# Crop-spraying drone, 25 litre class

**Who and why**
- Contractors who spray rice, orchards and steep plots where a tractor can't go.
- They fly the machine daily, mend it in their own sheds and pay for every part.

**Product**
- A battery-powered multirotor drone with a refillable tank, pump and nozzles.
- 400 a year.

**Performance**
- Payload: 25 litres, 25 kg.
- One charge empties a full tank in a flight of 0.18 h, at a mean power of 4.6 kW.
- Spray at least 2.5 l/min, over a 5 m swath with the nozzles 2 m above the crop.
- A single failed drive must not mean a lost machine.

**Size and mass**
- Span over the turning propellers: at most 3.2 m, the width of the landing sheet.
- Folded width: at most 1.3 m, to lie in a pickup. Folding needs no tools.
- With battery and empty tank: at most 30 kg, a lift for two people.

**Must fit**
- The fleet's battery packs: 51.8 V, 20 Ah, 176 × 90 × 260 mm without handle, 6.5 kg.
- Standard 110° flat fan tips.

**Use and care**
- Works in spray mist and dust, and is rinsed down daily.
- Filler opening at least 75 mm, for pouring from a can.
- Battery changed without tools.
- Tank taken out for cleaning with hex keys only.
- An aborted flight may end in a landing with a full tank at 0.8 m/s. Nothing may stay bent.
- A crashed arm or leg is replaced with ordinary hand tools, without replacing the frame.

**Cost**
- Build cost of at most US$4,500 without battery. Spares for crash damage must be cheap.

---

## What the flight asks of the lift

I budget 25 kg for the machine with battery, so it takes off at 50 kg. The energy is 4.6 kW × 0.18 h = 828 Wh, 80 % of the pack's 51.8 V × 20 Ah = 1,036 Wh.

| Layout, 880 mm propellers | Result |
|---|---|
| Four rotors | Each disc carries 1.5 times the load, so power rises by √1.5 to 5.6 kW. That is 1.01 kWh, 98 % of the pack. A dead drive brings it down. |
| **Six rotors** | 1,885 mm between opposite motors, 2,765 mm over the tips, 62 mm between neighbouring tips |
| Eight rotors | The same spacing needs a 2,463 mm circle and 3.34 m over the tips: too wide, with two more drives to buy |

Six it is. Hovering full takes 50 × 9.81 / 6 = 82 N per rotor. I size the structure for 2.5 times that, 205 N. The drive's peak torque gives only about 177 N.

The drive is a bought direct-drive motor, rated 3.8 N m and 8 N m peak. Hovering full draws 22 A × 51.8 V = 1,140 W. At an estimated 2,600 rpm and 88 % efficiency that is 3.7 N m. So thin a margin on estimates isn't proved until the torque is measured, but it grows as the tank empties.

## Arms that fold past the feet

The arms need a joint 468 mm inboard of each motor. Folded flat towards its neighbour, an outer arm would put its motor on the next joint, 454 mm away on the front arms. Folded down, it hangs beside the body, and thrust closes the joint instead of opening it.

The pivot lies 32 mm below the tube's axis. The design thrust gives 205 × 0.468 = 96 N m. Over the 55 mm from pin to upper flange edge the pin carries 1.75 kN, or 18 MPa on two bushes 8 mm long. The latch on top holds only the arm's own weight and landing shocks. Its claws have 5° self-locking faces, and a thumb lifts them.

Hanging straight, a front motor would land on the front foot, and a rear nozzle would strike the rear foot. So these joints are rolled on their tubes, 8° in front and 6° behind. With the arms 575 mm above the ground, a folded side pod clears it by 22 mm.

## Tubes: the price decides

| 40 mm tube | Mass | Stiffness | Cost |
|---|---|---|---|
| Carbon, 2 mm wall | 358 g/m | about double | high |
| **7075-T6, 1 mm wall** | 344 g/m | lower | low |

The cost aim and cheap spares choose aluminium, which flexes more: about 16 mm at the motor under 205 N. Resonance with the rotors must still be worked out. The worst section is the root clamp's outer edge: 205 N × 0.72 m = 148 N m on 1,165 mm³ gives 127 MPa against a yield near 500 MPa. Fatigue at that clamped edge is to be tested. The rivet holes sit at the tube's sides, where upward bending stress is lowest.

## A frame round the tank

Two 2 mm plates, 45 mm apart, hold six split clamps. An arm's 205 × 0.755 = 155 N m becomes 3.3 kN of pull in the lower plate and push in the upper one. Spacers brace the upper plate against buckling; their spacing needs a sum before release.

The tank drops through the ring and rests on its shoulder. Four angles bolt it down, so its outlet carries no load. The battery stands in a cage at the tail, between sponge pads and under a hook-and-loop strap.

The legs bolt under four arm clamps. Bent tube of 22 × 1.5 mm is cheap to replace. Braces join front and rear legs and carry the pump tray.

## Spray without a boom

A boom as wide as the motors would need folds of its own to stay within 1.3 m, and would suffer in every crash. Instead, nozzles hang under the two side and two rear motors, the outer pair 1,885 mm apart. From 2 m, 110° fans cover 2 × (0.94 + 2 × tan 55°) = 7.6 m of ground. Four size 02 tips give about 3.2 l/min at 3 bar, and the bought pump is rated 5 l/min.

## Pieces and how 400 a year are made

| Pieces | Material | Process and what it asks |
|---|---|---|
| Frame plates | 7075-T6 | laser cut, edges broken by router |
| Arm tubes | 7075-T6 | sawn, drilled in a jig |
| Root clamps, motor pods, pod caps | A380 | die cast, 2,400 of each a year; 2° draft |
| Fold joint halves | 6061-T6 | turned and milled, then slit to pinch the tube |
| Latch levers, propeller hubs | 7075-T6 | milled |
| Hub plates | 7075-T6 | laser cut, bolt holes drilled in a jig |
| Skids, braces | 6061-T6 | bent soft at twice the diameter, then aged |
| Cage | 6061-T6 | laser-cut panels on sawn posts |
| Spray rods | 6061-T6 | turned, seats bored |
| Tank | HDPE | rotation moulded, 3 mm; threaded fittings spin-welded on |
| Shell | ASA | vacuum formed over one tool, then trimmed |
| Filler cap | PP | injection moulded over a threaded core that unscrews |
| Power board covers | PA12 | printed, no tool |
| Feet | EPDM | moulded |

Motors, speed controllers, blades, pump, flow meter, nozzles and flight electronics are bought.

## Keeping current in and spray out

Hover takes 6 × 22 + 1 = 133 A through a 150 A anti-spark plug, which is also the isolator. 25 mm² leads run to a power board walled in between the plates, with a hood above and a pan below on foam seals. The side slots for the arms' plugs have no seal in the model yet. Arm leads run inside the tubes with slack at the fold. Each speed controller sits in its pod under the motor, behind a gasket, and the pod has drain holes. Spray hoses are tied outside the tubes and pass beside the fold pin.

The compass stands on the shell's nose, 140 mm above the power board. That is close to heavy currents, so the flight controller corrects it from the battery's current gauge.

## Assembly and repair

1. The bottom plate takes spacers, sensors, power board and lower clamps.
2. The arms, riveted at the bench, lie in the clamps. Pods go on, leads are drawn through, and the top plate closes the frame.
3. Skids, braces, cage, electronics and pump follow, then the tank, motors and spray rods.
4. The shell goes on, then propellers and battery.

To change an outer tube, lift the shell, cut the cable ties of lead and hose, unplug and draw out the arm lead, take off the pod's cap, slacken the joint's two pinch screws and drill out two rivets. An inner tube also needs the tank out and the top plate off. A skid comes off with two leg bolts, two brace screws, the two clamp screws that free its brace from the pump tray, and the cable tie of a hose fitting.

## Check against the brief

| Target | Verdict |
|---|---|
| 25 litres, 25 kg | Tank estimated at 26 litres to the brim; to be tested |
| 0.18 h at 4.6 kW | 80 % of the pack on the 25 kg budget; missed at the estimated 28.6 kg, which takes 5.3 kW; to be tested |
| 2.5 l/min, 5 m swath | 3.2 l/min by tip size, 7.6 m geometric; even cover to be tested |
| One failed drive | With its opposite idle, four give about 710 N at peak torque against 490 N, or 526 N at 28.6 kg. But the two beside the dead drive turn alike and the far two the other way, so heading can't be held apart from tilt. A landing that gives up heading must be worked out; control and motor heat to be tested |
| Span 3.2 m | Met, 2.77 m |
| Folded width 1.3 m, no tools | Met, 1.17 m over the side propellers' bolts |
| 30 kg | Budget 25 kg; parts and wire are estimated nearer 28.6 kg; to be weighed |
| Fleet battery, standard tips | Sizes met: pack of 176 × 90 mm in 179 × 101 mm with pads, tips in standard caps; the buyer has yet to confirm the packs' plug and current gauge |
| Filler opening 75 mm | Met, 86 mm |
| Battery without tools | Met: strap and plug |
| Tank out with hex keys | Met, but the shell comes off first |
| Landing at 0.8 m/s, full | Skids estimated elastic to 0.9 m/s; to be tested; latches and tank seat not yet calculated |
| Mist and rinsing | To be tested, after seals are added to the power board's side slots and the flight electronics' plugs |
| Arm or leg by hand tools | Met, with a drill and rivet pliers; an inner tube needs the top plate off |
| US$4,500 | Not costed; aluminium tubes, the formed shell and bought drives serve it; machine and spares must be priced |

Besides control after a failed drive, the weak spots are mass and landing. At 28.6 kg empty, the full hover needs about 3.7 × 53.6 / 50 = 4.0 N m, just over the motors' rating until some liquid is sprayed. The current then starts at 132 × 1.072^1.5 + 1 = 148 A, barely inside the plug's 150 A, and the flight takes about 92 % of the pack. That is a mean of 0.92 × 1.036 / 0.18 = 5.3 kW, and an overheated plug or an empty pack would drop the machine on whoever is below. So 3.6 kg must still come out of the 22.1 kg that aren't battery before I release the design. The model doesn't have this saving yet: it still shows the machine estimated at 28.6 kg. A landing harder than 0.9 m/s bends a skid. A skid is a plain bent tube, but the estimate must be confirmed at 53.6 kg, and the wall thickened if 0.8 m/s bends it.

design.py (build123d, millimetres) builds the pieces and their assembly, and ends with product, the parts list, where each made piece names the folder of its shop programs. Its other words: bodies: what moves as one, the first standing still; joins: how the copies of a body hold; joints: a tree, each at 0 in the pose drawn; stops: copies that meet at the end of a range; springs: their two ends; order: each copy with the way it comes from, and how far; show: about six seconds of the product at work; carries: the load of its use; yearly: how many are made in a year; spec: the ratings, loads, sizes and flows of such a product; drives: what moves each axis; tools: tool points with their payload; balances: it walks, flies, swims or balances; harnesses: wires and cables with their ends, holds and runs, cut to length. Part 1 of 4:

FILE: design.py
"""Six-rotor crop sprayer of the 25 litre class, with arms that fold down."""
import functools
import math

from build123d import *


# ---- Layout. The tail (battery) is toward -y; heights count from the plane of the arms.
ARM_HEIGHT = 575
ROTOR_CIRCLE = 1885
FRONT_HEADING, REAR_HEADING = 63, 67
HEADINGS = (0, FRONT_HEADING, 180 - FRONT_HEADING, 180, 180 + REAR_HEADING, 360 - REAR_HEADING)
ARMS = range(6)
SIDE_ARMS, FRONT_ARMS, REAR_ARMS, LEG_ARMS, SPRAY_ARMS = (0, 3), (1, 2), (4, 5), (1, 2, 4, 5), (0, 3, 4, 5)
CLOCKWISE, ANTICLOCKWISE = (0, 2, 4), (1, 3, 5)
ROTOR_ANGLES = (88, 161, 29, 90, 162, 22)
BLADE_SWINGS = ((-1, 2), (2, -2), (3, -3), (1, 0), (4, -4), (2, -1))
ELBOW_ANGLES, NOZZLE_ANGLES, FAN_ANGLE = {0: 50, 3: -50, 4: -30, 5: 30}, {0: 255, 3: 215, 4: 330, 5: 300}, 270  # all four fans lie across the track
SIDES = (1, -1)
CLEAR = {3: 3.4, 4: 4.5, 5: 5.5, 6: 6.6}
PITCH = {3: 0.5, 4: 0.7, 5: 0.8, 6: 1, 8: 1.25}
DRAFT = 2

# ---- Arms
TUBE_D, TUBE_WALL = 40, 1  # aluminium as heavy as the 40 x 36 carbon tube and half as stiff
OUTER_ARM = 468
CLAMP_SPAN, TUBE_TAIL = 50, 8
ROOT_LONG, ROOT_FRONT = 755, 655  # from the motor to the middle of the root clamps
CLAMP_L, CLAMP_WALL, CLAMP_BOLT, CLAMP_BOSS, CLAMP_GAP = 63, 2.6, 24.5, 10, 0.4
DOWEL_D, DOWEL_L, DOWEL_SEAT, DOWEL_PLAY = 6, 8, 3.9, 0.05
KEY_D, KEY_L, KEY_HOLE, ROOT_KEY, POD_KEY = 3, 8, 3.1, -18, -68  # pins that clock and stop the tubes in root clamp and pod

# ---- Folding joint; x runs outward from the stop faces
SLEEVE_D, SLEEVE_L, SLEEVE_BORE, TUBE_STOP, JOINT_BORE = 44, 73, 40.1, 6, 34
FLANGE_W, FLANGE_T, FLANGE_R = 46, 11, 5
PIVOT_Z, KNUCKLE_R, KNUCKLE_L, KNUCKLE_FOOT, FORK_FOOT = -32, 8, 20, 8.5, 16
SLEEVE_SCREWS, SLEEVE_SCREW_Z, SLEEVE_EAR, KEEL_W, KEEL_Z, KEEL_BLEND, EAR_BLEND = (33, 66), -30, 9, 12, -22.5, 8.5, 4.1
SLIT_W, SLIT_SAW, SLIT_END = 1.5, 63, (52, -41)
FORK_W, FORK_GAP, FORK_CORNER, LUG_W = 30, 19.2, 3.1, 17
PIVOT_D, BUSH_D, BUSH_L, BUSH_FLANGE = 6, 8, 8, 1
POST_W, POST_TOP = 10, 36
RIVET_X, RIVET_HOLE = 41, 4.1
FOLD_RANGE, FRONT_CANT, REAR_CANT = 90, 8, 6  # the joints over the legs are turned on their tubes, so that the arms fold past the feet
FOLD_CANTS = (0, -FRONT_CANT, FRONT_CANT, 0, REAR_CANT, -REAR_CANT)
LATCH_Z, LATCH_PIN, CATCH_X, LEVER_X, LEVER_RANGE = 30, 4, 5.5, -26, 13.7
LEVER_W, LEVER_FORK, LEVER_SLOT, LEVER_T, LEVER_TIP = 36, 30, 10.6, 3.5, -72
LINK_HEAD, LINK_L, LINK_THREAD, LINK_PITCH, LINK_EYE = 9, 25, 16, 0.5, 4.15
CLAW_T, CLAW_Z, CLAW_RAMP, LEVER_BOSS = 7.5, 25.5, 6.5, 8
CLAW_WEDGE, HEEL_XS, HEEL_GAP = 5, (-10, -3), 0.5
SPRING_X, SPRING_D, SPRING_WIRE, SPRING_SEAT, SPRING_POCKET, SPRING_FREE = -42, 8, 1, 0.9, 2, 18.5  # 20 N shut and 35 N open, or 8 and 13 N on the paddle
LEVER_Z, HEEL_Z = LATCH_Z + LATCH_PIN / 2 + 1, FLANGE_W / 2 + HEEL_GAP
SPRING_L = LEVER_Z + SPRING_POCKET - (SLEEVE_D / 2 - SPRING_SEAT)

# ---- Motor pod, motor and propeller
POD_D, POD_H, POD_WALL, GATE_PAD = 104, 25, 2.5, 20
NECK_END, NECK_STOP, NECK_WALL = -102, -57, 3
EAR_SCREWS, EAR_Y, EAR_H, CAP_EAR_H = (-93, -80), 26, 8, 5
CAP_HEEL, CAP_HEEL_Y, CAP_HEEL_H = (17, 1.5), 29.5, 0.6
MOTOR_CIRCLE, MOTOR_H, MOTOR_BASE = 82, 45, 6  # bolt circle
ROD_BOSS, POD_FINS, FIN_T, ESC_X, ESC_SIZE = 8, 8, 2.8, 2, (42, 62, 10)
ESC_Z, PHASE_OUTLET, POD_GROMMET = -16.5, (-14, 16, -4.5), -77  # where the wires leave and are gripped
POD_DRAINS, DRAIN_D, APRON_W, APRON_T, POD_GASKET_T = ((-39, 0), (39, 0)), 3, 48, 3, 1
HUB_SQUARE, HUB_FOOT, HUB_BEAM, HUB_WAIST, HUB_EYE, SPIGOT_D = 22, 4, 13, 13, 24, 10
BLADE_PIVOT, ROOT_D, ROOT_T, WASHER_T, HUB_PLATE_T = 41, 32, 10, 1, 3
BLADE_BOLT, BLADE_SLEEVE, BLADE_SLEEVE_L, WAVE_H, NUT_STEP, NUT_FLAT = 6, 12, 14, 0.6, 6.5, 5.1
BLADE_RANGE, STOW_ANGLE = 141, 78
HUB_H = HUB_BEAM + ROOT_T + 2 * WASHER_T + WAVE_H
BLADE_SEAT = HUB_BEAM + BLADE_SLEEVE_L - HUB_H  # bolt and lock nut clamp plate, sleeve and hub metal to metal; the wave washer alone sets the blade's friction
# From the blade's bolt: station, leading edge, trailing edge, height, pitch angle, thickness
BLADE_ROWS = ((5, 11, -11, 0, 0, 7.4), (16, 13, -12, 0, 2, 7.5), (32, 16, -14, 0, 9, 7.2), (54, 22, -22, 0, 16, 6.3), (80, 27, -37, 0, 18, 5.3), (106, 30, -42, 0, 17, 4.9),
              (150, 30, -37, 1, 14, 4.6), (210, 28, -30, 2, 12, 4.2), (270, 25, -23, 3, 10, 3.6), (330, 21, -16, 4, 9, 3), (372, 17, -12, 5, 8, 2.5), (390, 14, -10, 5.5, 8, 2.2), (399, 6, -9, 6, 8, 1.6))

# ---- Centre frame
PLATE_T, FRAME_GAP = 2, 45
EDGE_BREAK = 0.3  # on both faces of the frame plates and the pump tray; the smaller plates are tumbled
FRAME_TOP = FRAME_GAP / 2 + PLATE_T
TAIL_Y = -203
FRAME_OUTLINE = ((89.5, TAIL_Y), (100, TAIL_Y), (100, -195), (180, -180), (219, -156), (217, 250), (144, 328), (0, 348))
HOLDER_YS, STRAP_AT = (-41, 108), (99, -122)
SPACERS = ((0, -101), (47, -101), (205, -60), (205, 110), (52, 220), (126, 322))  # they keep the top plate, which thrust compresses, from buckling
SPACER_HEX, SPACER_THREAD = 7, 11
BRACKET_YS, SHELL_SCREW_Z = (-92, 170), -7
BRACKET_W, BRACKET_H, BRACKET_TOE, BRACKET_BOLT, CLINCH_HOLE = 16, 23, -26, -18, 5.4
BOARD_Y, BOARD_W, BOARD_L, BOARD_T, BOARD_LIFT = 276, 132, 100, 2, 10
ARM_ROWS = {0: (1, -4), 1: (1, 28), 2: (-1, 28), 3: (-1, -4), 4: (-1, -36), 5: (1, -36)}  # side and place of each arm's socket
VOLTS, HOVER_AMPS = 51.8, 22  # for each drive, with a full tank
LEAD_PADS, LEAD_HOLE, TERMINAL_L, TERMINAL_THREAD, LUG_T = ((-12, 11), (-12, -11)), 7, 22, 12, 2
BOARD_HOLES = [(s * 29, t * 44) for s in SIDES for t in SIDES]
CONTROLLER_AT, POWER_MODULE_AT, RECEIVER_AT = (0, 311), (-100, 290), (100, 262)
MAST_Y, MAST_H, MAST_HOLE = 278, 32, 12  # on the shell's nose, 140 mm above the power board
CONTROLLER_SIZE, POWER_MODULE_SIZE, RECEIVER_SIZE, ANTENNA_SIZE = (72, 46, 18), (38, 50, 16), (44, 30, 13), (38, 38, 14)
RADAR_AT, CAMERA_AT = (96, 294), (0, 336)

# ---- Covers that close the board's bay
COVER_WALL, COVER_R, COVER_EAR, SEAL_W, SEAL_T, SEAL_SQUEEZED = 1.6, 3, 4, 4, 2, 1.4
CASE_W, CASE_L, CASE_SILL, CASE_PORT = 138, 101, 10, 14
HOOD_XS, HOOD_YS, HOOD_H = (-43, 43), (225, 265), 20
PAN_XS, PAN_YS, PAN_H = (-80, 50), (237.5, 314.5), 34
HOOD_SCREWS, PAN_SCREWS = ((-49, 232), (49, 232), (-32, 271), (32, 271)), ((-66, 231.5), (41, 231.5), (-66, 320.5), (41, 320.5))
ENTRY_SIZES, ENTRY_LIP, ENTRY_L = {"Main entry": (23, 18), "Loom entry": (11, 3.8), "Lead entry": (11, 2)}, 1.5, 6  # waist and bore
# Each cable's split grommet in a cover's rim: kind, x, y, heading
HOOD_ENTRIES = {"control": ("Loom entry", 0, HOOD_YS[1], 90), "module": ("Loom entry", HOOD_XS[0], 248, 0), "video": ("Lead entry", HOOD_XS[1], 252, 0)}
PAN_ENTRIES = {"main": ("Main entry", PAN_XS[0], BOARD_Y, 0), "spray": ("Loom entry", PAN_XS[1], 248, 0), "lamp": ("Lead entry", PAN_XS[1], 263, 0),
               "radar": ("Lead entry", PAN_XS[1], 289, 0), "camera": ("Lead entry", PAN_XS[1], 304, 0)}

# ---- Battery and cage
CAGE_X, CAGE_YS, CAGE_POST, CAGE_BOTTOM, PANEL_T, BACK_T = 94.5, (-198, -107), 10, -235, 2, 3
CAGE_Y = sum(CAGE_YS) / 2
CAGE_W, CAGE_D = 2 * CAGE_X + CAGE_POST, CAGE_YS[1] - CAGE_YS[0] + CAGE_POST
CAGE_TOP, CAGE_RAIL = 26, -145
END_SCREWS, SIDE_SCREWS = (-52, -208), (-62, -198)
BATTERY_W, BATTERY_D, BATTERY_H, GUARD_H, PAD_T = 176, 90, 260, 6, 3
FOAM_T, FOAM_L, FOAM_W, FOAM_ZS, STRAP_W, STRAP_T = 6.5, 120, 11, (-22, -37.5), 20, 1.2
LAMP_AT, SOCKET_AT, HOLSTER_AT, TEE_Z = (71, 2), (-44, -44), (-79, 4), -219
LEAD_X, PLUG_AXIS, POST_THREAD, LAMP_T = -74, 13, 13, 9
STRUT_SCREWS, TEE_SCREWS = ((0, -22), (0, CAGE_RAIL)), ((-9, -204), (9, -204))

# ---- Tank
TANK_WALL = 3
TANK_W, TANK_REAR, TANK_FRONT, TANK_LOW, SUMP_Z = 234, -91, 212, -222, -252  # lower body
TANK_REAR_R, TANK_FRONT_R = 26, 56
SHOULDER = ((144, -58), (141, 182), (114, 215), (-114, 215), (-141, 182), (-144, -58), (-118, -97), (118, -97))
TANK_TOP, CROWN_Z, SHOULDER_LEAN = 117, 131, 3
NECK_Y, NECK_D, NECK_FOOT, NECK_TOP = 140, 105, 156, 177
NECK_PITCH, THREAD_H, THREAD_ROOT, THREAD_TIP, THREAD_PLAY, THREAD_Z = 6, 2.5, 3, 1.4, 0.8, 165
HANDLE_W, HANDLE_T, HANDLE_PATH = 28, 22, ((-44, 116), (-20, 168), (56, 170), (56, 116))
OUTLET_Y, OUTLET_HOLE, OUTLET_BOSS, OUTLET_DEPTH, OUTLET_SEAL = 75, 42, 16, 14, 2
OUTLET_THREAD, OUTLET_PITCH = 33.249, 2.309  # G1 pipe thread, ISO 228
OUTLET_Z = SUMP_Z - OUTLET_BOSS - 0.8 * OUTLET_SEAL
INSERT_Z, INSERT_HOLE, INSERT_FLANGE, INSERT_THREAD = 19, 14, 2.5, 10
HOLDER_W, HOLDER_H, HOLDER_T, HOLDER_TOE, HOLDER_BOLT, HOLDER_SLOT, HOLDER_HOLE = 24, 27, 2.5, 23, 14.5, 7.5, 8
NECK_HOLE = 86
CAP_D, CAP_H, CAP_WALL, CAP_RIBS, GASKET_T, VENT_AT = 120, 23, 3, 24, 2, (14, -4)
CAP_Z = NECK_TOP + 0.8 * GASKET_T

# ---- Shell: each facet by three of its points, on the right-hand side
SHELL_WALL, SHELL_HEM, SHELL_R, SHELL_STEP = 2, -28, 7, 0.4
SKIRT = ((232, -160, -28), (228, 250, -28), (225, -160, 52))
SHELL_DECK = ((0, -62, 80), (162, -62, 80), (140, 275, 104))
SHELL_FACETS = (SKIRT,
                ((106, -206, -28), (186, -191, -28), (104, -201, 42)),  # tail
                ((190, -191, -28), (232, -168, -28), (187, -185, 47)),  # tail corner
                ((104, -201, 42), (207, -152, 67), (105, -170, 65)),  # tail bevel
                ((105, -170, 65), (207, -152, 67), (162, -62, 80)),  # rear deck
                SHELL_DECK,
                ((0, 292, 105), (130, 278, 104), (0, 357, 45)),  # nose bevel
                ((130, 284, 104), (158, 258, 102), (148, 336, 42)),  # cheek bevel
                ((0, 364, -28), (152, 342, -28), (0, 357, 45)),  # nose
                ((152, 342, -28), (228, 264, -28), (148, 336, 42)))  # cheek
FLANK = ((207, -150, 67), (157, 255, 102), (167, 250, 70))  # side of the ridge
SCOOPS = (((224, -160, 53), (221, 255, 35), (168, 245, 69)), ((221, 250, 36), (168, 236, 69), (160, 320, 33)))
BROW = (((0, 200, 90), (120, 200, 90), (0, 300, 92)), ((119, 200, 90), (119, 300, 92), (131, 300, 106)))
WELL = ((105, -260), (105, -104), (124, -104), (155, -62), (147, 186), (118, 221))
WELL_FLOOR, WELL_DRAFT, WELL_LEDGE, ARCH_W, ARCH_SLOT, ARCH_Z, ARCH_FROM, ARCH_TO = 56, 6, 1, 48, 47.5, 4, 32, 88

# ---- Landing gear, right-hand side
LEG_D, LEG_WALL, LEG_BEND = 22, 1.5, 44
FOOT_D, FOOT_UP, FOOT_ALONG, FOOT_GRIP = 36, 26, 14, 0.4
SKID_Z = FOOT_D / 2 - ARM_HEIGHT
SKID_REAR, SKID_FRONT, LEG_KNEE, LEG_NECK = (261, -225, SKID_Z), (276, 427, SKID_Z), (192, -187, -410), -88
MOUNT_T, MOUNT_H, MOUNT_D = 7, 36, 28
MOUNT_BOLT_Z = -22
BRACE_D, BRACE_BEND, BRACE_X, BRACE_Z, BRACE_YS = 20, 40, 147, -264, (-120, 268)
PLUG_HEAD, PLUG_L, PLUG_COPE, LEG_SPACER, LEG_SPACER_L = 6, 20, 2, 8, 20
SADDLE_Y, SADDLE_L, SADDLE_W, SADDLE_H, SADDLE_SCREWS = 8, 40, 35, 12, (13.5, 12)
TRAY_T, TRAY_Z = 2.5, BRACE_Z - SADDLE_H
PUMP_AT, PUMP_FEET, PUMP_DROP, PUMP_PORTS, METER_AT, METER_DROP = (0, 10), (32, 22), 30, 5, (104, 108), 20

# ---- Spray rods and hoses
ROD_D, ROD_L, ROD_PORT, ROD_WAY, COLLAR_D, COLLAR_L, COLLAR_SCREW = 20, 105, 35, 8, 23, 20, 9
STEM_HEX, ROD_POST_L, ROD_STUD, STEM_HEAD = 17, 37, 10, 16
SWIVEL_D, SWIVEL_L, SWIVEL_BORE, SWIVEL_PLAY, SWIVEL_GROOVE = 12, 20, 22, 0.06, (9, 4.4)
MOUTH_D, MOUTH_L, MOUTH_LEAD = 13, 11.5, 1.5  # the O-ring passes the screw's hole untouched
RING_AT, RING_GROOVE, STEM_THREAD, STEM_CORE, STEM_WAY = 16, (9.7, 2), 10, 12.5, 6
G14, G14_PITCH, ROD_BORE = 13.157, 1.337, 11.8  # G1/4 pipe thread, ISO 228, for a standard nozzle body
ROD_TOP = -POD_H - ROD_BOSS
TANK_BAR, SPRAY_BAR = 0.05, 5  # the tank is vented, and bears only the head of its liquid
HOSE_D, SUCTION_D, BRANCH_Z, HOSE_TIES = 8, 12, -138, (-160, -107, 180, 307)


# ================================================================ Helpers
FLIP = Rot(180, 0, 0)
SLOPE = math.tan(math.radians(DRAFT))


def both_sides(half):
    """A closed outline from its right-hand half."""
    return [*half, *[(-x, y) for x, y in reversed(half) if x]]


def outline(points, radius=0, mode=Mode.ADD):
    """A polygon with rounded corners, in the current sketch."""
    turn = sum(a[0] * b[1] - a[1] * b[0] for a, b in zip(points, [*points[1:], points[0]]))
    with BuildSketch(mode=Mode.PRIVATE) as shape:
        Polygon(*(points if turn > 0 else points[::-1]), align=None)
        if radius:
            fillet(shape.vertices(), radius)
    add(shape.sketch, mode=mode)


def holes(points, d):
    with Locations(*points):
        Circle(d / 2, mode=Mode.SUBTRACT)


def rod(start, end, d, mode=Mode.ADD, d_end=None):
    """A cylinder or cone between two points, in the current part."""
    way = Vector(end) - Vector(start)
    plane = Plane(start, z_dir=way)
    add(Solid.make_cone(d / 2, d_end / 2, way.length, plane) if d_end else Solid.make_cylinder(d / 2, way.length, plane), mode=mode)


def block(xs, ys, zs, radius=0, mode=Mode.ADD):
    """A box between limits, with its upright edges rounded, in the current part."""
    box = Solid.make_box(*(abs(b - a) for a, b in (xs, ys, zs)), Plane((min(xs), min(ys), min(zs))))
    add(box.fillet(radius, box.edges().filter_by(Axis.Z)) if radius else box, mode=mode)


def turned(profile, mode=Mode.ADD, at=Location()):
    """A profile of (radius, height) revolved about z, in the current part."""
    face = Face(Wire.make_polygon([(r, 0, z) for r, z in profile]))
    add(at * Solid.revolve(face, 360, Axis.Z), mode=mode)


def hexagon(across, z0, z1, mode=Mode.ADD):
    corners = [Vector(across / math.sqrt(3), 0, z0).rotate(Axis.Z, 60 * k) for k in range(6)]
    add(Solid.extrude(Face(Wire.make_polygon(corners)), (0, 0, z1 - z0)), mode=mode)


def bent_tube(points, bend, d, wall):
    with BuildPart() as tube:
        with BuildLine() as path:
            FilletPolyline(*points, radius=bend)
        with BuildSketch(Plane(points[0], z_dir=Vector(points[1]) - Vector(points[0]))):
            Circle(d / 2)
            if wall:
                Circle(d / 2 - wall, mode=Mode.SUBTRACT)
        sweep(path=path.wire())
    return tube.part


def handed(point, side):
    x, y, z = point
    return Vector(side * x, y, z)


def root_of(k):
    return ROOT_FRONT if k in FRONT_ARMS else ROOT_LONG


# Frames of each arm in the plane of the arms, x pointing outward
MOTOR_AT = [Rot(0, 0, 60 * k) * Pos(ROTOR_CIRCLE / 2, 0, 0) * Rot(0, 0, HEADINGS[k] - 60 * k) for k in ARMS]
ROOT_AT = [MOTOR_AT[k] * Pos(-root_of(k), 0, 0) for k in ARMS]
ROOT_BOLTS = [(t * CLAMP_SPAN / 2, s * CLAMP_BOLT) for t in SIDES for s in SIDES]
ROOT_DOWELS = [(0, s * CLAMP_BOLT) for s in SIDES]


# ================================================================ Shell
def facet(points, inset, side=1):
    """The plane through three points, facing out of the body and moved into it by inset."""
    a, b, c = (handed(p, side) for p in points)
    normal = (b - a).cross(c - a).normalized()
    normal *= math.copysign(1, normal.dot(a - Vector(0, OUTLET_Y, SUMP_Z)))
    return Plane(a - normal * inset, z_dir=normal)


MAST_AT = Plane(Axis((0, MAST_Y, 0), (0, 0, 1)).intersect(facet(BROW[0], 0)), x_dir=(1, 0, 0), z_dir=facet(BROW[0], 0).z_dir).location


def well_wall(k):
    """A drafted wall of the recess round tank and battery, facing into it."""
    (x0, y0), (x1, y1) = both_sides(WELL)[k:k + 2]
    normal = Vector(y0 - y1, x1 - x0, 0).normalized() + Vector(0, 0, math.tan(math.radians(WELL_DRAFT)))
    return Plane((x0, y0, WELL_FLOOR), z_dir=normal)


def lump(inset, planes, ends=0, skirts=0):
    """A round-edged part of the body behind the planes, some steps back from the body's ends and skirts."""
    with BuildPart() as part:
        block((-300, 300), (-300, 450), (-50, 150))
        for plane in [facet(points, SHELL_STEP * (skirts if points is SKIRT else ends), s) for points in SHELL_FACETS for s in SIDES] + planes:
            split(bisect_by=plane.offset(-SHELL_R), keep=Keep.BOTTOM)
        offset(amount=SHELL_R - inset)
    return part.part


def shell_body(inset, hem):
    """The shell's outside, or with an inset the shape of its tool."""
    with BuildPart() as ridge:
        add(lump(inset, [facet(FLANK, 0), well_wall(3)], skirts=1))
        add(lump(inset, [facet(FLANK, 0), well_wall(4), facet(BROW[1], 0)], skirts=1))
        add(lump(inset, [facet(FLANK, 16), well_wall(2), well_wall(0).offset(-8)], ends=1, skirts=2))
        add(lump(inset, [facet(FLANK, 48), well_wall(0), well_wall(1)], ends=2))
        add(lump(inset, [well_wall(3).offset(-6), *[facet(points, 0) for points in SCOOPS]], ends=3))
    with BuildPart() as body:
        add(lump(inset, [Plane.XY.offset(WELL_FLOOR), *[facet(FLANK, 12, s) for s in SIDES]], ends=4, skirts=4))
        add(lump(inset, [well_wall(5), facet(BROW[0], 0), *[facet(FLANK, 6, s) for s in SIDES]], ends=2))
        add([ridge.part, ridge.part.mirror(Plane.YZ)])
        split(bisect_by=Plane.XY.offset(hem))
    return body.part


def make_shell():
    with BuildPart() as shell:
        add(shell_body(0, SHELL_HEM))
        add(shell_body(SHELL_WALL, SHELL_HEM - 5), mode=Mode.SUBTRACT)
        with BuildSketch(Plane.XY.offset(SHELL_HEM - 5)):
            outline(both_sides(WELL))
            offset(amount=-WELL_LEDGE, kind=Kind.INTERSECTION)
            fillet(vertices(), 6.5)
        extrude(amount=150, mode=Mode.SUBTRACT)
        for at in ROOT_AT:
            rod(*[(at * Pos(x, 0, ARCH_Z)).position for x in (ARCH_FROM, ARCH_TO)], ARCH_W, Mode.SUBTRACT)
            with BuildSketch(at * Pos((ARCH_FROM + ARCH_TO) / 2, 0, ARCH_Z)):
                Rectangle(ARCH_TO - ARCH_FROM, ARCH_SLOT)
            extrude(amount=50, dir=-facet(SHELL_DECK, 0).z_dir, mode=Mode.SUBTRACT)
        for at in BRACKET_AT:
            rod((at * SKIRT_SCREW * Pos(0, 0, -1)).position, (at * SKIRT_SCREW * Pos(0, 0, 4)).position, 5, Mode.SUBTRACT)
        rod(*[(MAST_AT * Pos(0, 0, z)).position for z in (-4, 1)], MAST_HOLE, Mode.SUBTRACT)
    return shell.part


def make_antenna_mast():
    r, bore, table = MAST_HOLE / 2 - 0.2, MAST_HOLE / 2 - 1.5, ANTENNA_SIZE[0] / 2 - 1
    with BuildPart() as mast:
        turned([(bore, -3), (r - 0.4, -3), (r, -2.5), (r, 0), (table, 0), (table, 1.5), (r + 1, 5), (r + 1, MAST_H - 5), (table, MAST_H - 1.5), (table, MAST_H), (bore, MAST_H)])
    return mast.part


# ================================================================ Tank and cap
def belly_plan(inset):
    """The plan of the tank's lower body."""
    with BuildSketch(mode=Mode.PRIVATE) as plan:
        with Locations((0, (TANK_REAR + TANK_FRONT) / 2)):
            Rectangle(TANK_W - 2 * inset, TANK_FRONT - TANK_REAR - 2 * inset)
        fillet(plan.vertices().group_by(Axis.Y)[-1], TANK_FRONT_R - inset)
        fillet(plan.vertices().group_by(Axis.Y)[0], TANK_REAR_R - inset)
    return plan.sketch


def shoulder_plan(inset, radius):
    with BuildSketch(mode=Mode.PRIVATE) as plan:
        outline(SHOULDER)
        if inset:
            offset(amount=-inset, kind=Kind.INTERSECTION)
        fillet(plan.vertices(), radius)
    return plan.sketch


@functools.cache
def tank_body(inset):
    """The tank's outside, or with an inset its inside."""
    with BuildPart() as top:
        with BuildSketch(Plane.XY.offset(FRAME_TOP + inset)):
            add(shoulder_plan(inset, 24 - inset))
        with BuildSketch(Plane.XY.offset(TANK_TOP - 0.7 * inset)):
            add(shoulder_plan(SHOULDER_LEAN + inset, 24 - inset))
        with BuildSketch(Plane.XY.offset(CROWN_Z - inset)):
            add(shoulder_plan(26 + 0.3 * inset, 18 - inset))
        loft(ruled=True)
        rings = top.edges().filter_by(Plane.XY).group_by(Axis.Z)
        fillet(rings[1] + rings[2], 17 - inset)
        fillet(top.edges().filter_by(Plane.XY).group_by(Axis.Z)[0], 7 - inset)
    with BuildPart() as belly:
        with BuildSketch(Plane.XY.offset(SUMP_Z + inset)):
            with Locations((0, OUTLET_Y)):
                RectangleRounded(90 - inset, 110 - inset, 24 - inset)
        with BuildSketch(Plane.XY.offset(TANK_LOW + 0.7 * inset)):
            add(belly_plan(inset))
        with BuildSketch(Plane.XY.offset(FRAME_TOP + 20)):
            add(belly_plan(inset))
        loft(ruled=True)
        fillet(belly.edges().filter_by(Plane.XY).group_by(Axis.Z)[1], 12 - inset)
    with BuildPart() as handle:
        with BuildLine() as path:
            FilletPolyline(*[(0, y, z) for y, z in HANDLE_PATH], radius=16)
        with BuildSketch(Plane(path.line @ 0, x_dir=(1, 0, 0), z_dir=path.line % 0)):
            RectangleRounded(HANDLE_W - 2 * inset, HANDLE_T - 2 * inset, 8 - inset)
        sweep(path=path.wire())
    with BuildPart() as body:
        add(top.part)
        add(belly.part)
        fillet(body.edges(Select.NEW), 1.5 + inset)
        r = NECK_D / 2 - inset
        turned([(0, 100), (r + 15.5, 100), (r + 15.5, 126), (r + 9.5, NECK_FOOT - 8 - inset / 2), (r, NECK_FOOT - inset / 2), (r, NECK_TOP - inset), (0, NECK_TOP - inset)], at=Pos(0, NECK_Y, 0))
        add(handle.part)
        fillet(body.edges(Select.NEW), 1.5 + inset)
    return body.part


def neck_thread(radius, way, z):
    """One and a half turns of a ridge that stands out from a radius (way 1) or in from it (way -1)."""
    section = [(radius + way * out, 0, s * width / 2) for s in SIDES for out, width in ((-0.5, THREAD_ROOT + 0.32), (THREAD_H, THREAD_TIP))[::s]]
    half = Solid.sweep(Face(Wire.make_polygon(section)), Edge.make_helix(NECK_PITCH, NECK_PITCH / 2, radius), is_frenet=True)
    return [Pos(0, 0, z + k * NECK_PITCH / 2) * Rot(0, 0, 180 * k + 80) * half for k in range(3)]


def tank_moulding():
    with BuildPart() as tank:
        add(tank_body(0))
        with Locations((0, NECK_Y, 0)):
            add(neck_thread(NECK_D / 2, 1, THREAD_Z))
    return tank.part


TANK_LEAN = math.degrees(math.atan2(SHOULDER_LEAN, TANK_TOP - FRAME_TOP))
TANK_SCREW = Pos(0, 0, INSERT_Z) * Rot(0, 90 - TANK_LEAN, 0)


def holder_places():
    """On the top plate, under the face of each insert in the tank's shoulder, x pointing outward."""
    (x0, y0), (x1, y1) = SHOULDER[:2]
    skew, proud = math.degrees(math.atan2(x0 - x1, y1 - y0)), INSERT_FLANGE - INSERT_Z * math.tan(math.radians(TANK_LEAN))
    return [Pos(s * (x0 + (x1 - x0) * (y - y0) / (y1 - y0)), y, FRAME_TOP) * Rot(0, 0, 90 + s * (skew - 90)) * Pos(proud, 0, 0) for s in SIDES for y in HOLDER_YS]


HOLDER_AT = holder_places()


def make_tank():
    with BuildPart() as tank:
        add(tank_moulding())
        rod((0, NECK_Y, NECK_TOP), (0, NECK_Y, NECK_FOOT), NECK_HOLE, Mode.SUBTRACT)
        rod((0, OUTLET_Y, SUMP_Z), (0, OUTLET_Y, SUMP_Z + 8), OUTLET_HOLE, Mode.SUBTRACT)
        for at in HOLDER_AT:
            rod(*[(at * TANK_SCREW * Pos(0, 0, z)).position for z in (0, -10)], INSERT_HOLE, Mode.SUBTRACT)
        add(tank_body(TANK_WALL), mode=Mode.SUBTRACT)
    return tank.part


def make_filler_cap():
    """The sealing face lies at z = 0."""
    r, bore, skirt = CAP_D / 2 - 1.2, NECK_D / 2 + THREAD_H + THREAD_PLAY, CAP_H - CAP_WALL - 0.6
    with BuildPart() as cap:
        turned([(0, 0), (bore, 0), (bore + 0.25, -skirt), (r, -skirt), (r - 0.5, CAP_WALL - 0.6), (r - 1.7, CAP_WALL + 0.6), (r - 4.5, CAP_WALL + 0.6), (r - 5.5, CAP_WALL), (0, CAP_WALL)])
        with PolarLocations(r - 0.4, CAP_RIBS):
            rod((0, 0, -skirt), (0, 0, 1), 3.4, d_end=2.4)
        add(neck_thread(bore, -1, THREAD_Z - CAP_Z - 2.1))
        rod((*VENT_AT, 0), (*VENT_AT, CAP_WALL), 8, Mode.SUBTRACT)
    return cap.part


def make_cap_gasket():
    with BuildPart() as gasket:
        with BuildSketch():
            Circle(NECK_D / 2 + THREAD_H + THREAD_PLAY + 0.2)
            Circle(NECK_D / 2 - 7, mode=Mode.SUBTRACT)
        extrude(amount=GASKET_T)
    return gasket.part


# ================================================================ Propeller
def camber_point(row, u, hand, rise=0):
    """A point of a blade section's mean line; u runs from 0 at the leading edge to 1 at the trailing edge."""
    x, lead, trail, z, pitch, _ = row
    y = lead + (trail - lead) * u
    camber = (lead - trail) * 0.04 * min(pitch / 12, 1) * 4 * u * (1 - u)
    return Vector(x, hand * y, z + y * math.tan(math.radians(pitch)) + camber + rise)


def blade(hand):
    shape = ((1, 0), (0.85, 0.36), (0.65, 0.72), (0.45, 0.95), (0.28, 1), (0.14, 0.88), (0.05, 0.6), (0.012, 0.3))
    tail = 0.4
    with BuildPart() as part:
        sections = []
        for row in BLADE_ROWS:
            half = [(u, t * row[5] / 2 + tail * u * (1 - t)) for u, t in shape]
            points = [camber_point(row, u, hand, h) for u, h in half] + [camber_point(row, 0, hand)] + [camber_point(row, u, hand, -h) for u, h in reversed(half)]
            steps = [1 - math.sqrt(u) for u, _ in half] + [1] + [1 + math.sqrt(u) for u, _ in reversed(half)]
            sections.append(Face(Wire([Edge.make_spline(points, parameters=steps), Edge.make_line(points[-1], points[0])])))
        loft(sections)
        r, h, bore = ROOT_D / 2, ROOT_T / 2, BLADE_SLEEVE / 2 + 0.1  # the eye is solid, as it carries 3.8 kN at full speed
        turned([(0, -h), (r - 1, -h), (r - 0.2, 0.8 - h), (r, -0.6), (r, 0.6), (r - 0.2, h - 0.8), (r - 1, h), (0, h)], at=Rot(0, 0, 180))
        rod((0, 0, -h), (0, 0, h), 2 * bore, Mode.SUBTRACT)
    return part.part


def make_blade_ccw():
    return blade(1)


def make_blade_cw():
    return blade(-1)


def dog_bone():
    with BuildSketch(mode=Mode.PRIVATE) as plan:
        Rectangle(2 * BLADE_PIVOT, HUB_WAIST)
        with GridLocations(2 * BLADE_PIVOT, 0, 2, 1):
            Circle(HUB_EYE / 2)
        fillet(plan.vertices().filter_by(lambda v: abs(v.Y) > 1), 12)
    return plan.sketch


def make_hub():
    with BuildPart() as hub:
        with BuildSketch() as foot:
            add(dog_bone())
            RectangleRounded(HUB_SQUARE + 10, HUB_SQUARE + 10, 4.5)
            fillet(foot.vertices().filter_by(lambda v: abs(abs(v.X) - HUB_SQUARE / 2 - 5) < 0.1 and abs(v.Y) < 7), 4.5)
        extrude(amount=HUB_FOOT)
        extrude(dog_bone(), HUB_BEAM)
        with BuildSketch():
            SlotOverall(26, HUB_WAIST)
        extrude(amount=HUB_H)
        with GridLocations(HUB_SQUARE, HUB_SQUARE, 2, 2):
            rod((0, 0, 0), (0, 0, HUB_FOOT), CLEAR[4], Mode.SUBTRACT)
        with GridLocations(2 * BLADE_PIVOT, 0, 2, 1):
            rod((0, 0, 0), (0, 0, HUB_BEAM), BLADE_BOLT + 2 * DOWEL_PLAY, Mode.SUBTRACT)
            rod((0, 0, HUB_BEAM - BLADE_SEAT), (0, 0, HUB_BEAM), BLADE_SLEEVE + DOWEL_PLAY, Mode.SUBTRACT)
        for s in SIDES:  # each step keeps a lock nut from turning
            block((s * (BLADE_PIVOT - NUT_FLAT), s * (BLADE_PIVOT + HUB_EYE)), (-HUB_EYE, HUB_EYE), (0, NUT_STEP), mode=Mode.SUBTRACT)
        rod((0, 0, 0), (0, 0, HUB_H), 4, Mode.SUBTRACT)
        rod((0, 0, 0), (0, 0, 3), SPIGOT_D, Mode.SUBTRACT)  # centres on the motor's spigot
    return hub.part


def make_hub_plate():
    with BuildPart() as plate:
        with BuildSketch():
            add(dog_bone())
            holes([(s * BLADE_PIVOT, 0) for s in SIDES], BLADE_BOLT + 2 * DOWEL_PLAY)
            holes([(0, 0)], CLEAR[4])
            with GridLocations(38, 0, 2, 1):
                SlotOverall(18, 4, mode=Mode.SUBTRACT)
        extrude(amount=HUB_PLATE_T)
    return plate.part


# ================================================================ Motor pod
def saddle(x0, x1, radius, way):
    """Half a barrel along x below (way -1) or above (way 1) z = 0, with drafted ends."""
    with BuildPart() as half:
        with BuildSketch(Plane.YZ.offset(x0)):
            with Locations((0, -way)):
                Circle(radius + 1)
        extrude(amount=x1 - x0)
        with BuildSketch(Plane.XZ):
            outline([(x0, 0), (x1, 0), (x1 - 30 * SLOPE, 30 * way), (x0 + 30 * SLOPE, 30 * way)])
        extrude(amount=40, both=True, mode=Mode.INTERSECT)
    return half.part


def ears(height):
    with BuildPart() as pair:
        with BuildSketch():
            with Locations((sum(EAR_SCREWS) / 2, 0)):
                RectangleRounded(EAR_SCREWS[1] - EAR_SCREWS[0] + 11, 2 * EAR_Y + 11, 5.5)
        extrude(amount=height, taper=DRAFT)
    return pair.part


PINCH_SCREWS = [(x, s * EAR_Y) for x in EAR_SCREWS for s in SIDES]
MOTOR_SCREWS = [tuple(Vector(MOTOR_CIRCLE / 2, 0).rotate(Axis.Z, 45 + 90 * k))[:2] for k in range(4)]


def make_motor_pod(machined=True):
    r, lean = POD_D / 2, POD_H * SLOPE
    with BuildPart() as pod:
        rod((0, 0, 0), (0, 0, -POD_H), POD_D, d_end=POD_D - 2 * lean)
        fillet(pod.edges().sort_by(Axis.Z)[0], 5)
        add([saddle(NECK_END, -36, TUBE_D / 2 + NECK_WALL - 1, -1), ears(-EAR_H)])
        with BuildSketch():
            outline([(-88, 26), (-64, 27), (-34, 38), (-34, -38), (-64, -27), (-88, -26)])
        extrude(amount=-3.5, taper=DRAFT)
        block((r - 4, r + 0.5), (-GATE_PAD / 2, GATE_PAD / 2), (-POD_WALL, 0))  # pad for the gate
        rod((0, 0, 1 - POD_H), (0, 0, ROD_TOP), ROD_D - 3, d_end=ROD_D - 4)
        rod((POD_KEY, 0, -TUBE_D / 2), (POD_KEY, 0, -POD_H), 9, d_end=8.5)
        with BuildPart():  # fins brace the spray rod's boss and cool the speed controller
            with BuildSketch(Plane.XY.offset(-POD_H)):
                with PolarLocations(25.5, POD_FINS, 180 / POD_FINS):
                    SlotOverall(39, FIN_T)
            extrude(amount=-ROD_BOSS, taper=DRAFT)
            turned([(0, -POD_H), (r, -POD_H), (r, -POD_H - 1), (0, ROD_TOP - 0.5)], Mode.INTERSECT)
        with BuildPart(mode=Mode.SUBTRACT) as room:  # bay of the speed controller
            rod((0, 0, 0), (0, 0, POD_WALL - POD_H), POD_D - 2 * POD_WALL, d_end=2 * (r - POD_WALL - lean))
            fillet(room.edges().sort_by(Axis.Z)[0], 2.5)
        for k, (x, y) in enumerate(MOTOR_SCREWS):
            rod((x, y, 0), (x, y, 1 - POD_H), 9.6, d_end=11.2)
            with BuildSketch():
                with Locations(Rot(0, 0, 45 + 90 * k) * Pos(r - 5.5, 0)):
                    Rectangle(6.4, 2)
            extrude(amount=1.8 - POD_H, taper=-DRAFT)
            rod((x, y, 0), (x, y, -POD_H), 6, Mode.SUBTRACT, 4.3)
        with BuildPart(mode=Mode.SUBTRACT):
            rod((NECK_END - 1, 0, CLAMP_GAP), (NECK_STOP + 1, 0, CLAMP_GAP), TUBE_D)
            split(bisect_by=Plane((NECK_STOP, 0, -TUBE_D / 2), z_dir=(1, 0, -SLOPE)), keep=Keep.BOTTOM)
        rod((NECK_STOP - 2, 0, 1), (-38, 0, 1), JOINT_BORE + 2, Mode.SUBTRACT)  # cable way
        if machined:
            rod((0, 0, ROD_TOP), (0, 0, -10), 8, Mode.SUBTRACT)
            rod((POD_KEY, 0, -POD_H), (POD_KEY, 0, -10), KEY_D, Mode.SUBTRACT)
            for x, y in POD_DRAINS:
                rod((x, y, -POD_H), (x, y, -10), DRAIN_D, Mode.SUBTRACT)
            for x, y in PINCH_SCREWS:
                rod((x, y, 0), (x, y, -EAR_H), 4, Mode.SUBTRACT)
        else:
            rod((0, 0, ROD_TOP), (0, 0, POD_WALL - POD_H), 6.2, Mode.SUBTRACT, 5.2)
            for x, y in PINCH_SCREWS:
                rod((x, y, -EAR_H), (x, y, 0), 3.1, Mode.SUBTRACT, 2.6)
    return pod.part


def apron_plan(start, radius):
    """From the neck's split face up to the motor's round foot."""
    with BuildSketch(mode=Mode.PRIVATE) as plan:
        with Locations((start, 0)):
            Rectangle(-40 - start, APRON_W, align=(Align.MIN, Align.CENTER))
        Circle(radius, mode=Mode.SUBTRACT)
        fillet(plan.vertices(), 1)
    return plan.sketch


def make_pod_gasket():
    """Fills the clamp's split and roofs the cable way; its edge presses on the motor's foot."""
    with BuildPart() as gasket:
        with BuildSketch():
            add(apron_plan(EAR_SCREWS[1] + 3, POD_D / 2 - 0.3))
            with Locations((NECK_STOP, 0)):
                Rectangle(-NECK_END, TUBE_D, align=(Align.MAX, Align.CENTER), mode=Mode.SUBTRACT)
        extrude(amount=POD_GASKET_T)
    return gasket.part


def make_pod_cap():
    with BuildPart() as cap:
        add([saddle(NECK_END, NECK_STOP + 3.5, TUBE_D / 2 + NECK_WALL - 1, 1), ears(CAP_EAR_H)])
        extrude(apron_plan(EAR_SCREWS[1], POD_D / 2 + 0.4), APRON_T)  # holds the gasket down
        with BuildSketch():  # heels land on the pod's ears once the tube is gripped, so that the screws can't fold the ears
            with Locations(*[(sum(EAR_SCREWS) / 2, s * CAP_HEEL_Y) for s in SIDES]):
                SlotOverall(*CAP_HEEL)
        extrude(amount=-CAP_HEEL_H, taper=15)
        with BuildPart(mode=Mode.SUBTRACT):
            rod((NECK_END - 1, 0, -CLAMP_GAP), (NECK_STOP + 1, 0, -CLAMP_GAP), TUBE_D)
            split(bisect_by=Plane((NECK_STOP, 0, TUBE_D / 2), z_dir=(1, 0, SLOPE)), keep=Keep.BOTTOM)
        for x, y in PINCH_SCREWS:
            rod((x, y, 0), (x, y, CAP_EAR_H), 4.9, Mode.SUBTRACT, 4.4)
    return cap.part


# ================================================================ Landing gear
def leg_path(side):
    rear, front, knee = Vector(SKID_REAR), Vector(SKID_FRONT), Vector(LEG_KNEE)
    along = (front - rear).normalized()
    front_knee = knee + along * 2 * ((rear + front) / 2 - knee).dot(along)
    a, b = ROOT_AT[5].position, ROOT_AT[1].position
    top, neck = Vector(0, 0, -FRAME_TOP), Vector(0, 0, LEG_NECK)
    return [handed(p, side) for p in (a + top, a + neck, knee, rear, front, front_knee, b + neck, b + top)]


def brace_seats(side):
    """For the rear and the front end of a brace: the point on the leg's axis, and the way from there to the brace's bend."""
    path, seats = leg_path(side), []
    for y, (a, b) in zip(BRACE_YS, (path[1:3], path[5:7])):
        bend, along = Vector(side * BRACE_X, y, BRACE_Z), (b - a).normalized()
        at = a + along * (bend - a).dot(along)
        seats.append((at, (bend - at).normalized()))
    return seats


def brace_path(side):
    (a, u), (b, v) = brace_seats(side)
    reach = LEG_D / 2 + PLUG_HEAD - PLUG_COPE
    return [a + u * reach, *[Vector(side * BRACE_X, y, BRACE_Z) for y in BRACE_YS], b + v * reach]


def leg_holes(side):
    """Mouth, direction, size and depth of the cross holes for the mounts, the brace's screws and their spacers."""
    tops = [ROOT_AT[k] * Pos(0, 0, MOUNT_BOLT_Z - FRAME_TOP) for k in (5, 1)]
    drilled = [(handed(t.position, side), handed(t.x_axis.direction, side), CLEAR[4], LEG_D + 3) for t in tops]
    drilled += [(at, way, *hole) for at, way in brace_seats(side) for hole in ((CLEAR[5], LEG_D + 3), (LEG_SPACER + 0.2, LEG_D / 2))]
    return [(at - way * LEG_D / 2, way, d, depth) for at, way, d, depth in drilled]


def skid(side):
    with BuildPart() as frame:
        add(bent_tube(leg_path(side), LEG_BEND, LEG_D, LEG_WALL))
        for at, way, d, depth in leg_holes(side):
            rod(at - way, at + way * depth, d, Mode.SUBTRACT)
    return frame.part


def make_right_skid():
    return skid(1)


def make_left_skid():
    return skid(-1)


def make_right_brace():
    return bent_tube(brace_path(1), BRACE_BEND, BRACE_D, LEG_WALL)


def make_left_brace():
    return bent_tube(brace_path(-1), BRACE_BEND, BRACE_D, LEG_WALL)


def foot_path(past=0):
    """The skid's corner in its own plane, the runner along x."""
    _, _, knee, corner, other = leg_path(1)[:5]
    angle = (knee - corner).get_angle(other - corner)
    tangent = LEG_BEND / math.tan(math.radians(angle / 2))
    return [Vector(tangent + FOOT_ALONG + past, 0, 0), Vector(0, 0, 0), Vector(tangent + FOOT_UP + past, 0, 0).rotate(Axis.Z, angle)]


def make_foot():
    return bent_tube(foot_path(), LEG_BEND, FOOT_D, (FOOT_D - LEG_D + FOOT_GRIP) / 2)


def make_leg_mount():
    with BuildPart() as mount:
        with BuildSketch() as star:
            Circle(MOUNT_D / 2 + 4)
            for x, y in ROOT_BOLTS[:2]:
                SlotCenterPoint((0, 0), (x, y), 13)
            fillet(star.vertices().filter_by(lambda v: abs(Vector(v).length - MOUNT_D / 2 - 4) < 0.1 and abs(v.Y) > 1), 9)
        extrude(amount=-MOUNT_T)
        rod((0, 0, 0), (0, 0, -MOUNT_H), MOUNT_D)
        rod((0, 0, 0), (0, 0, -MOUNT_H), LEG_D + 0.2, Mode.SUBTRACT)
        chamfer(mount.edges().group_by(Axis.Z)[0], 0.5)
        for x, y in ROOT_BOLTS:
            rod((x, y, 0), (x, y, -MOUNT_T), CLEAR[4], Mode.SUBTRACT)
        rod((-MOUNT_D, 0, MOUNT_BOLT_Z), (MOUNT_D, 0, MOUNT_BOLT_Z), CLEAR[4], Mode.SUBTRACT)
    return mount.part


def make_brace_plug():
    """Its hollow face bears on the leg, whose axis is x."""
    face, spigot = LEG_D / 2 - PLUG_COPE, BRACE_D / 2 - LEG_WALL - 0.1
    with BuildPart() as plug:
        turned([(2.5, face), (BRACE_D / 2, face), (BRACE_D / 2, face + PLUG_HEAD), (spigot, face + PLUG_HEAD), (spigot, face + PLUG_L - 0.8), (spigot - 0.8, face + PLUG_L), (2.5, face + PLUG_L)])
        rod((-BRACE_D, 0, 0), (BRACE_D, 0, 0), LEG_D, Mode.SUBTRACT)
    return plug.part


SADDLE_HOLES = [(s * SADDLE_SCREWS[0], t * SADDLE_SCREWS[1]) for s in SIDES for t in SIDES]
SADDLE_PINCH = [(s * SADDLE_SCREWS[0], 0) for s in SIDES]
PUMP_HOLES = [(s * PUMP_FEET[0], t * PUMP_FEET[1] - 10) for s in SIDES for t in SIDES]
METER_HOLES = [(0, t * 11) for t in SIDES]


def about(centre, points):
    return [(centre[0] + x, centre[1] + y) for x, y in points]


TRAY_HOLES = [p for s in SIDES for p in about((s * BRACE_X, SADDLE_Y), SADDLE_HOLES)]


def saddle_section():
    with BuildSketch(mode=Mode.PRIVATE) as section:
        outline(both_sides(((SADDLE_W / 2, CLAMP_GAP), (SADDLE_W / 2, SADDLE_H))), 1.5)
        Circle(BRACE_D / 2, mode=Mode.SUBTRACT)
    return section.sketch


def saddle_half(points, hole):
    with BuildPart() as part:
        extrude(saddle_section(), SADDLE_L / 2, both=True)
        for x, z in points:
            rod((x, 0, z), (x, SADDLE_H, z), hole, Mode.SUBTRACT)
    return part.part


def make_brace_saddle():
    return saddle_half(SADDLE_PINCH, CLEAR[3])


def make_brace_cradle():
    return saddle_half(SADDLE_PINCH + SADDLE_HOLES, 3)


def make_pump_tray():
    with BuildPart() as tray:
        with BuildSketch():
            wing, rear, front = BRACE_X + SADDLE_W / 2, SADDLE_Y - 22, SADDLE_Y + 22
            half = ((42, -34), (100, rear), (wing, rear), (wing, front))
            tongue = [(METER_AT[0] + s * 18, y) for s in SIDES for y in (front, METER_AT[1] + 20)[::s]]  # carries the flow meter, clear of the tank's outlet
            outline([*half, *tongue, *[(-x, y) for x, y in reversed(half)]], 5)
            holes(TRAY_HOLES + about(METER_AT, METER_HOLES), CLEAR[3])
            holes(about(PUMP_AT, PUMP_HOLES), CLEAR[4])
            RectangleRounded(44, 28, 8, mode=Mode.SUBTRACT)
            tie_slots([TRAY_TIE])
        extrude(amount=TRAY_T)
    return tray.part


# ================================================================ Centre frame
# Bridges for cable ties: x, y, heading of the cable, width of the bridge
TRAY_TIE = (92, 22, 45, 5)
REAR_TIES, SIDE_TIES, FRONT_TIE = ((130, 10, 90, 6), (128, 150, 90, 6)), ((143, 120, 90, 6),), (118, 238, 90, 6)
LEAD_TIES = ((-134, -45, 90, 10), (-134, 85, 90, 10), (-128, 185, 86, 10))
LAMP_TIES, PUMP_TIE = ((128, -150, 90, 4), (134, -30, 90, 4), (134, 90, 90, 4), (112, 214, 125, 4)), (80, 240, 150, 5)
UNIT_HOLES = [(s * 20, 0) for s in SIDES]
CAGE_POSTS = [(s * CAGE_X, y) for y in CAGE_YS for s in SIDES]
FRAME_POSTS, STRAP_POSTS = both_sides(SPACERS), both_sides([STRAP_AT])
TANK_POSTS = [tuple((at * Pos(HOLDER_BOLT, 0)).position)[:2] for at in HOLDER_AT]
PILLARS = FRAME_POSTS + TANK_POSTS + STRAP_POSTS


def mirrored(ties):
    return [(s * x, y, 90 + s * (heading - 90), w) for x, y, heading, w in ties for s in SIDES]


def tie_slots(ties):
    for x, y, heading, width in ties:
        with Locations(Pos(x, y) * Rot(0, 0, heading)):
            with GridLocations(0, width + 2.5, 1, 2):
                SlotOverall(7, 2.5, mode=Mode.SUBTRACT)

def bracket_places():
    """On the bottom plate, under each screw of the shell's skirt, x pointing outward."""
    places = []
    for side in SIDES:
        skirt = facet(SKIRT, SHELL_WALL, side)
        for y in BRACKET_YS:
            x = (skirt.origin - Vector(0, y, SHELL_SCREW_Z)).dot(skirt.z_dir) / skirt.z_dir.X
            places.append(Pos(x, y, -FRAME_GAP / 2) * Rot(0, 0, math.degrees(math.atan2(skirt.z_dir.Y, skirt.z_dir.X))))
    return places


BRACKET_AT = bracket_places()
SKIRT_LEAN = math.degrees(math.asin(facet(SKIRT, 0).z_dir.Z))
SKIRT_SCREW = Pos(0, 0, SHELL_SCREW_Z + FRAME_GAP / 2) * Rot(0, 90 - SKIRT_LEAN, 0)


def frame_plan():
    """What the two plates share: the ring round the tank, the bay for the battery, and the bolt holes."""
    with BuildSketch(mode=Mode.PRIVATE) as plan:
        outline(both_sides(((FRAME_OUTLINE[0][0], CAGE_Y + BATTERY_D / 2 + 1), *FRAME_OUTLINE)), 2)
        add(belly_plan(-2), mode=Mode.SUBTRACT)
        holes([tuple((ROOT_AT[k] * Pos(x, y)).position)[:2] for k in ARMS for x, y in ROOT_BOLTS] + CAGE_POSTS + PILLARS, CLEAR[4])
        with Locations(*[(s * 176, y) for s in SIDES for y in (74, 146)]):
            RectangleRounded(30, 48, 10, mode=Mode.SUBTRACT)
    return plan.sketch


def make_bottom_plate():
    with BuildPart() as plate:
        with BuildSketch():
            add(frame_plan())
            with Locations((0, BOARD_Y)):
                RectangleRounded(62, 72, 8, mode=Mode.SUBTRACT)
            holes(about((0, BOARD_Y), BOARD_HOLES) + about(RADAR_AT, UNIT_HOLES) + about(CAMERA_AT, UNIT_HOLES), CLEAR[3])
            holes([tuple((at * Pos(BRACKET_BOLT, 0)).position)[:2] for at in BRACKET_AT], CLEAR[4])
            holes(PAN_SCREWS, 3)
            tie_slots([*mirrored(REAR_TIES + SIDE_TIES), *LEAD_TIES, *LAMP_TIES, PUMP_TIE])
        extrude(amount=PLATE_T)
    return plate.part


def make_top_plate():
    with BuildPart() as plate:
        with BuildSketch():
            add(frame_plan())
            with Locations((0, BOARD_Y - 31)):
                RectangleRounded(80, 34, 8, mode=Mode.SUBTRACT)
            holes([tuple((at * Pos(x, y)).position)[:2] for at in ROOT_AT for x, y in ROOT_DOWELS], 7.5)  # the clamps' middle bolts are tightened before the plate goes on
            holes(HOOD_SCREWS, 3)
            tie_slots(mirrored([FRONT_TIE]))
        extrude(amount=PLATE_T)
    return plate.part


def clamp_half(hole, hole_end=None, machined=True):
    """The split face lies at z = 0, and a frame plate bears on the top. Two hollow dowels carry the shear between the halves."""
    height = FRAME_GAP / 2 - CLAMP_GAP
    with BuildPart() as clamp:
        add(saddle(-CLAMP_L / 2, CLAMP_L / 2, TUBE_D / 2 + CLAMP_WALL, 1))
        split(bisect_by=Plane.XY.offset(height), keep=Keep.BOTTOM)
        with BuildSketch():
            with GridLocations(CLAMP_SPAN / 2, 0, 3, 1):
                Rectangle(4.4, 2 * CLAMP_BOLT)
        extrude(amount=height, taper=DRAFT)
        for x, y in ROOT_BOLTS + ROOT_DOWELS:
            rod((x, y, 0), (x, y, height), CLAMP_BOSS, d_end=CLAMP_BOSS - 2 * height * SLOPE)
            rod((x, y, 0), (x, y, height), hole, Mode.SUBTRACT, hole_end)
        rod((-CLAMP_L, 0, -CLAMP_GAP), (CLAMP_L, 0, -CLAMP_GAP), TUBE_D, Mode.SUBTRACT)
        if machined:
            r = (DOWEL_D + DOWEL_PLAY) / 2
            with Locations(*ROOT_DOWELS):
                turned([(0, 0), (r, 0), (r, DOWEL_SEAT), (0, DOWEL_SEAT + 0.6 * r)], Mode.SUBTRACT)
    return clamp.part


def make_lower_clamp():
    with BuildPart() as clamp:
        add(clamp_half(4))
        rod((ROOT_KEY, 0, 0), (ROOT_KEY, 0, FRAME_GAP), KEY_D, Mode.SUBTRACT)
    return clamp.part


def make_upper_clamp():
    return clamp_half(CLEAR[4])


def angle_section(toe, screw_z, lean, height, thickness):
    """An angle bent to a radius of its thickness; its foot reaches x = toe, and its back leans toward -x and passes x = 0 at the screw."""
    way, heel = math.copysign(1, toe), screw_z * math.tan(math.radians(lean))
    up, inward = Vector(0, 1).rotate(Axis.Z, lean), Vector(way * thickness, 0).rotate(Axis.Z, lean)
    tip = Vector(heel, 0) + up * height
    throat = (heel + way * thickness * math.tan(math.radians(45 - way * lean / 2)), thickness)
    with BuildSketch(Plane.XZ, mode=Mode.PRIVATE) as side:
        outline([(toe, 0), (heel, 0), tuple(tip)[:2], tuple(tip + inward)[:2], throat, (toe, thickness)])
        fillet(side.vertices().sort_by_distance((heel, 0))[0], 2 * thickness)
        fillet(side.vertices().sort_by_distance(throat)[0], thickness)
    return side.sketch


def make_shell_bracket():
    with BuildPart() as bracket:
        extrude(angle_section(BRACKET_TOE, SKIRT_SCREW.position.Z, SKIRT_LEAN, BRACKET_H, PANEL_T), BRACKET_W / 2, both=True)
        rod((BRACKET_BOLT, 0, 0), (BRACKET_BOLT, 0, PANEL_T), CLINCH_HOLE, Mode.SUBTRACT)
        rod(SKIRT_SCREW.position, (SKIRT_SCREW * Pos(0, 0, -PANEL_T)).position, CLINCH_HOLE, Mode.SUBTRACT)
    return bracket.part


def make_tank_holder():
    """Bolts the tank's shoulder to the frame; its slot and wide hole take up the moulding's scatter."""
    with BuildPart() as holder:
        extrude(angle_section(HOLDER_TOE, INSERT_Z, TANK_LEAN, HOLDER_H, HOLDER_T), HOLDER_W / 2, both=True)
        with BuildSketch():
            with Locations((HOLDER_BOLT, 0)):
                SlotOverall(HOLDER_SLOT, CLEAR[4])
        extrude(amount=HOLDER_T, mode=Mode.SUBTRACT)
        rod(TANK_SCREW.position, (TANK_SCREW * Pos(0, 0, HOLDER_T)).position, HOLDER_HOLE, Mode.SUBTRACT)
    return holder.part


def make_board_case():
    """Walls the board in between the plates, bedded in sealant; the arms' plugs enter above a sill."""
    w, l = CASE_W / 2, CASE_L / 2
    with BuildPart() as walls:
        block((-w - COVER_WALL, w + COVER_WALL), (-l - COVER_WALL, l + COVER_WALL), (0, FRAME_GAP - 0.3), 2)
        block((-w, w), (-l, l), (0, FRAME_GAP), mode=Mode.SUBTRACT)
        block((-CASE_W, CASE_W), (1 - l, l - 1), (CASE_SILL, CASE_SILL + CASE_PORT), mode=Mode.SUBTRACT)
    return walls.part


def grown(limits, by):
    return limits[0] - by, limits[1] + by


def cover(xs, ys, height, way, screws, entries):
    """Closes a window of a frame plate from above (way 1) or below (way -1); its ears stop on the plate, at z = 0."""
    half = COVER_WALL / 2
    with BuildPart() as part:
        block(grown(xs, half), grown(ys, half), (way * SEAL_SQUEEZED, way * height), COVER_R + half)
        for x, y in screws:
            wall = min(max(x, xs[0]), xs[1]), min(max(y, ys[0]), ys[1])
            block(grown(sorted((x, wall[0])), 3.6), grown(sorted((y, wall[1])), 3.6), (way * SEAL_SQUEEZED, way * COVER_EAR), 3)
            rod((x, y, 0), (x, y, way * COVER_EAR), 7)
            rod((x, y, 0), (x, y, way * COVER_EAR), CLEAR[3], Mode.SUBTRACT)
        block(grown(xs, -half), grown(ys, -half), (0, way * (height - COVER_WALL)), COVER_R - half, Mode.SUBTRACT)
        for kind, x, y, heading in entries.values():
            waist = ENTRY_SIZES[kind][0]
            with Locations(Pos(x, y) * Rot(0, 0, heading)):
                block((-COVER_WALL, COVER_WALL), (-waist / 2, waist / 2), (0, way * (SEAL_SQUEEZED + waist)), mode=Mode.SUBTRACT)
    return part.part


def make_board_hood():
    return cover(HOOD_XS, HOOD_YS, HOOD_H, 1, HOOD_SCREWS, HOOD_ENTRIES)


def make_belly_pan():
    with BuildPart() as pan:
        add(cover(PAN_XS, PAN_YS, PAN_H, -1, PAN_SCREWS, PAN_ENTRIES))
        rod((0, PAN_YS[1] - 4, -PAN_H), (0, PAN_YS[1] - 4, COVER_WALL - PAN_H), DRAIN_D, Mode.SUBTRACT)
    return pan.part


def cover_seal(xs, ys):
    with BuildPart() as seal:
        for by, mode in ((SEAL_W / 2, Mode.ADD), (-SEAL_W / 2, Mode.SUBTRACT)):
            block(grown(xs, by), grown(ys, by), (0, SEAL_T), COVER_R + by, mode)
    return seal.part


def make_hood_seal():
    return cover_seal(HOOD_XS, HOOD_YS)


def make_pan_seal():
    return cover_seal(PAN_XS, PAN_YS)


def make_distribution_board():
    with BuildPart() as board:
        with BuildSketch():
            Rectangle(BOARD_W, BOARD_L)
            holes(BOARD_HOLES, 3.2)
            holes(LEAD_PADS, LEAD_HOLE)
        extrude(amount=BOARD_T)
    return board.part


# ================================================================ Arms and folding joints
def key_holes(key, cant):
    """Mouths of the holes for the clocking pin. A canted tube has one for each hand, and is turned over for the other; the clamp covers the spare."""
    return [Vector(key, 0, -TUBE_D / 2).rotate(Axis.X, angle) for angle in ((cant, 180 - cant) if cant else (0,))]
